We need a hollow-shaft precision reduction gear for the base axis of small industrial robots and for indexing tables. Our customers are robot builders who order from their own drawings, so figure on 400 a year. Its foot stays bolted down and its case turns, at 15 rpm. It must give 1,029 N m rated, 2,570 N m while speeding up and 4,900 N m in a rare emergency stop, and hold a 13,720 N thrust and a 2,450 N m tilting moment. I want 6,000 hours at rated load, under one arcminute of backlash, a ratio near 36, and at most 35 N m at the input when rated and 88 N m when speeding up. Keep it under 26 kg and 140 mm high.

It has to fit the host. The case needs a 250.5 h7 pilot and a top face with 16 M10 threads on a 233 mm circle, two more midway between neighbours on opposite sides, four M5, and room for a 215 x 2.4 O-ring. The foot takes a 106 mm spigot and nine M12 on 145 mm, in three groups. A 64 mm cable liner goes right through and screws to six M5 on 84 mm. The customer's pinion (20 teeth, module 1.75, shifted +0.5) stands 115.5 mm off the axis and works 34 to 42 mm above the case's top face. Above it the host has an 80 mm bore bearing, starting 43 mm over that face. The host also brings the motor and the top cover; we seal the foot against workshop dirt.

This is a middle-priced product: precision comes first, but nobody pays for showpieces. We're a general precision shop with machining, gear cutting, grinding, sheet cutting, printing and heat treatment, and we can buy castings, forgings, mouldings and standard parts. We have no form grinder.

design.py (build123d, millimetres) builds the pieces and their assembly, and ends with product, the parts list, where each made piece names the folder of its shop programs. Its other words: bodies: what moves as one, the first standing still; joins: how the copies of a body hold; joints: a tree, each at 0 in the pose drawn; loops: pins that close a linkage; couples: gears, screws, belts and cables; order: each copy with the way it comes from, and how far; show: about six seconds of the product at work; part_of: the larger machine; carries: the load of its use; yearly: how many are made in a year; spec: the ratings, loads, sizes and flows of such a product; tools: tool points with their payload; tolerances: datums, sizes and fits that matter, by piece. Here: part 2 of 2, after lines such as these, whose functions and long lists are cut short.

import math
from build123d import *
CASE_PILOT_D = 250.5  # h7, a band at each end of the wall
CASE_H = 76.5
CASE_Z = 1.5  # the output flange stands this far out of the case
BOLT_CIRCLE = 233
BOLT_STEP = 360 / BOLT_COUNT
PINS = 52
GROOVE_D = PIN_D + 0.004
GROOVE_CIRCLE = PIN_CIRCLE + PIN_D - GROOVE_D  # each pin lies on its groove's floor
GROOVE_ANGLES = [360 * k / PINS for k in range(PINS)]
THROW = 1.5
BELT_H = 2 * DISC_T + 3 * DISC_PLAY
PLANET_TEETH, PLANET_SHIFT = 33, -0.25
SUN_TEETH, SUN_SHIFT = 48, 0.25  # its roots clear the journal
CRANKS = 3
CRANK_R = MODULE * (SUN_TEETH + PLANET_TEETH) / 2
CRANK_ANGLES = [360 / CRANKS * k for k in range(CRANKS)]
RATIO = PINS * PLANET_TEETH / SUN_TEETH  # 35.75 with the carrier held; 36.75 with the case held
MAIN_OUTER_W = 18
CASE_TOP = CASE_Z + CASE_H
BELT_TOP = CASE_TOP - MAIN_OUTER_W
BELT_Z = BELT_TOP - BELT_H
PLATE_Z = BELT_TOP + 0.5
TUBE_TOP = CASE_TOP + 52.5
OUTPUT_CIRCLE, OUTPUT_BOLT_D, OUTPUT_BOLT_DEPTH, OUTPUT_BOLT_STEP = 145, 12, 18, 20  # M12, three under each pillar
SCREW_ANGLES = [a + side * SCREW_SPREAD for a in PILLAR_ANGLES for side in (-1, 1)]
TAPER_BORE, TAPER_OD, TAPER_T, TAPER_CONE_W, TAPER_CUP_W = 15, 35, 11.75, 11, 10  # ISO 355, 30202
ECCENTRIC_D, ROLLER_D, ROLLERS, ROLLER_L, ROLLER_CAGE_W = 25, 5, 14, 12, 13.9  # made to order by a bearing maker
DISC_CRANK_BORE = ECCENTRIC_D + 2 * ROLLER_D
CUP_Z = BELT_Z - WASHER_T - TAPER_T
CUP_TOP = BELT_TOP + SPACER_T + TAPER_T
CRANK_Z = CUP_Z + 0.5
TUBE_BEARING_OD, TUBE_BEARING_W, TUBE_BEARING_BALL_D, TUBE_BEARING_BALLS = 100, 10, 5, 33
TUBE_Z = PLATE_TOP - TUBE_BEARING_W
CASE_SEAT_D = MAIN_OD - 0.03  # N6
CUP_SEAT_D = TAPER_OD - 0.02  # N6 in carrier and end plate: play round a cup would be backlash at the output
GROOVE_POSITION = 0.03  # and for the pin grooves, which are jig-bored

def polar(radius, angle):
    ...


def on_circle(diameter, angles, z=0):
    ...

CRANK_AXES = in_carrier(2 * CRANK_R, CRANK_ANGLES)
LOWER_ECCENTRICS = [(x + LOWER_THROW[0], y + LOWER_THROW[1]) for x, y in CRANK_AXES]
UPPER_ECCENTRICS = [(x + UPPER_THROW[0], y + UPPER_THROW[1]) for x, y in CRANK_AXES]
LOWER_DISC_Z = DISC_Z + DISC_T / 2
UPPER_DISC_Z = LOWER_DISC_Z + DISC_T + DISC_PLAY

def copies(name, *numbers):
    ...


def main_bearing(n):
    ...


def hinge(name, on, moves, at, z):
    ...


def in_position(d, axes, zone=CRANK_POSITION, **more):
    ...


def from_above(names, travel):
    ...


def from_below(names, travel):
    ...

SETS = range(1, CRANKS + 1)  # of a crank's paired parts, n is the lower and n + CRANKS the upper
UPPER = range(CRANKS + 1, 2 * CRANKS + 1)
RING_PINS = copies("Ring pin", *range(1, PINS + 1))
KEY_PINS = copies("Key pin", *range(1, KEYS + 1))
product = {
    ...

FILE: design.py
    "joins": [
        ["Main bearing inner ring-1", "Carrier-1", "press"],
        ["Main bearing inner ring-2", "End plate-1", "press"],
        *[[ring, "Case-1", "press"] for ring in copies("Main bearing outer ring", 1, 2)],
        ["Lip seal-1", "Case-1", "press"],
        ["Centre tube-1", "Tube bearing inner ring-1", "rests"],  # a push fit, down to the sun's face
        ["Input wheel-1", "Centre tube-1", "press"],  # a shrink fit
        *[[pin, "Centre tube-1", "press"] for pin in KEY_PINS],  # each is driven in between tube and wheel
        *[[f"Carrier dowel-{n}", half, "press"] for n in SETS for half in ("Carrier-1", "End plate-1")],
        *[[f"Taper bearing cup-{n}", "Carrier-1", "press"] for n in SETS],
        *[[f"Taper bearing cup-{n}", "End plate-1", "press"] for n in UPPER],
        *[[f"Taper bearing cone-{k}", f"Crankshaft-{n}", "press"] for n in SETS for k in (n, n + CRANKS)],
    ],
    "tolerances": {
        "together": [["Carrier", "End plate"]],  # the dowel holes are drilled and reamed through the bolted pair, which then stays together
        "Carrier": {"features": in_position(CUP_SEAT_D, on_circle(2 * CRANK_R, CRANK_ANGLES, CUP_Z + TAPER_CUP_W / 2), size="JS6")},
        "End plate": {"features": in_position(CUP_SEAT_D, on_circle(2 * CRANK_R, CRANK_ANGLES, CUP_TOP - TAPER_CUP_W / 2 - PLATE_Z), size="JS6")},
        "Crankshaft": {"features": in_position(ECCENTRIC_D, [(THROW, 0, LOWER_DISC_Z - CRANK_Z), (-THROW, 0, UPPER_DISC_Z - CRANK_Z)])},
        "Cycloid disc": {"features": in_position(DISC_CRANK_BORE, on_circle(2 * CRANK_R, CRANK_ANGLES))},
        "Case": {"features": in_position(GROOVE_D, on_circle(GROOVE_CIRCLE, GROOVE_ANGLES, BELT_Z + BELT_H / 2 - CASE_Z), GROOVE_POSITION),
                 "datums": [[*polar(BOLT_CIRCLE / 2, BOLT_STEP / 2), CASE_H], [CASE_SEAT_D / 2, 0, CASE_H - MAIN_OUTER_W / 2]]},
    },
    "joints": [
        hinge("input", "carrier", "centre gear", (0, 0), TUBE_Z + TUBE_BEARING_W / 2),
        *[hinge(f"crank {n}", "carrier", f"crank {n}", CRANK_AXES[n - 1], (BELT_Z + BELT_TOP) / 2) for n in SETS],
        hinge("lower disc", "crank 1", "lower disc", LOWER_ECCENTRICS[0], LOWER_DISC_Z),
        hinge("upper disc", "crank 1", "upper disc", UPPER_ECCENTRICS[0], UPPER_DISC_Z),
        hinge("output", "carrier", "case", (0, 0), (BELT_Z + BELT_TOP) / 2),
    ],
    "loops": [
        {"between": [disc, f"crank {n}"], "at": [*row[n - 1], z], "axis": [0, 0, 1]}
        for disc, row, z in (("lower disc", LOWER_ECCENTRICS, LOWER_DISC_Z), ("upper disc", UPPER_ECCENTRICS, UPPER_DISC_Z)) for n in SETS[1:]
    ],
    "couples": [
        *[{"follows": f"crank {n}", "drive": "input", "ratio": -SUN_TEETH / PLANET_TEETH, "between": [f"Planet gear-{n}", "Centre tube-1"]} for n in SETS],
        {"follows": "output", "drive": "crank 1", "ratio": 1 / PINS, "between": ["Ring pin-1", "Cycloid disc-1"]},  # both discs run on all the pins
    ],
    "order": [
        {"put": ["Carrier-1"]},
        from_above(copies("Taper bearing cup", *SETS), 50),
        from_above(main_bearing(1), 60),
        from_above(["Case-1"], 70),
        from_above(RING_PINS, 65),  # laid in the open grooves, where grease holds them; the discs' chamfers then find them
        from_above(["Cycloid disc-1"], 50),
        *[step for n in SETS for step in (
            {"group": f"crank set {n}", "steps": [
                {"put": [f"Crankshaft-{n}"]},
                from_below([f"Roller cage-{n}"], 30), from_below([f"Crank washer-{n}"], 20), from_below([f"Taper bearing cone-{n}"], 20),
                from_above([f"Roller cage-{n + CRANKS}"], 55), from_above([f"Crank spacer-{n}"], 45), from_above([f"Taper bearing cone-{n + CRANKS}"], 45)]},
            from_above([f"@crank set {n}"], 64))],
        from_above(["Cycloid disc-2"], 55),
        from_above(main_bearing(2), 45),
        from_above(["Main shim-1"], 25),
        from_above(["End plate-1"], 45),
        from_above(copies("Carrier dowel", *SETS), 45),  # they draw the plate back to where it was bored
        from_above(copies("Carrier screw", *range(1, len(SCREW_ANGLES) + 1)), 60),
        from_above(copies("Taper bearing cup", *UPPER), 40),  # pressed down to their preload while the cranks are turned; the shims are graded to the gap
        from_above(copies("Crank shim", *SETS), 30),
        from_above(copies("Bore circlip", *SETS), 30),
        from_above(["Tube bearing outer ring-1", "Tube bearing inner ring-1", "Tube bearing balls-1"], 25),
        from_above(copies("Shaft circlip", *SETS), 15),
        from_above(copies("Planet gear", *SETS), 15),
        from_above(copies("Shaft circlip", *UPPER), 10),
        from_below(["Lip seal-1"], 15),
        {"group": "centre gear", "steps": [{"put": ["Centre tube-1"]}, from_above(["Input wheel-1"], 25), from_above(KEY_PINS, 25)]},
        from_above(["@centre gear"], 30),
    ],
    "show": [
        {"move": {"input": 360}, "seconds": 1.5},
        {"move": {"input": 180 * RATIO}, "seconds": 2.5},
        {"move": {"input": 0}, "seconds": 2.5},
    ],
    "tools": [{"on": "Case-1", "at": [0, 0, CASE_TOP], "payload_kg": 1400}],
    "carries": [{"on": ["Case-1"], "newtons": 13720}],
    "spec": {
        "grams": 24300,
        "size": [CASE_PILOT_D, CASE_PILOT_D, TUBE_TOP],
        "mates": [["Case-1", f"PCD {BOLT_CIRCLE}"], ["Carrier-1", f"PCD {OUTPUT_CIRCLE}"]],
        "loads": [{"joint": "output", "newton_metres": 2570}, {"joint": "input", "newton_metres": 88}],  # while speeding up; rated 1,029 and 35
        "work": [{"drive": "input", "by": "motor", "out": "output", "travel": 360 / RATIO, "newtons": 1029000, "rated": 35000}],  # the host's motor, through its pinion
    },
}
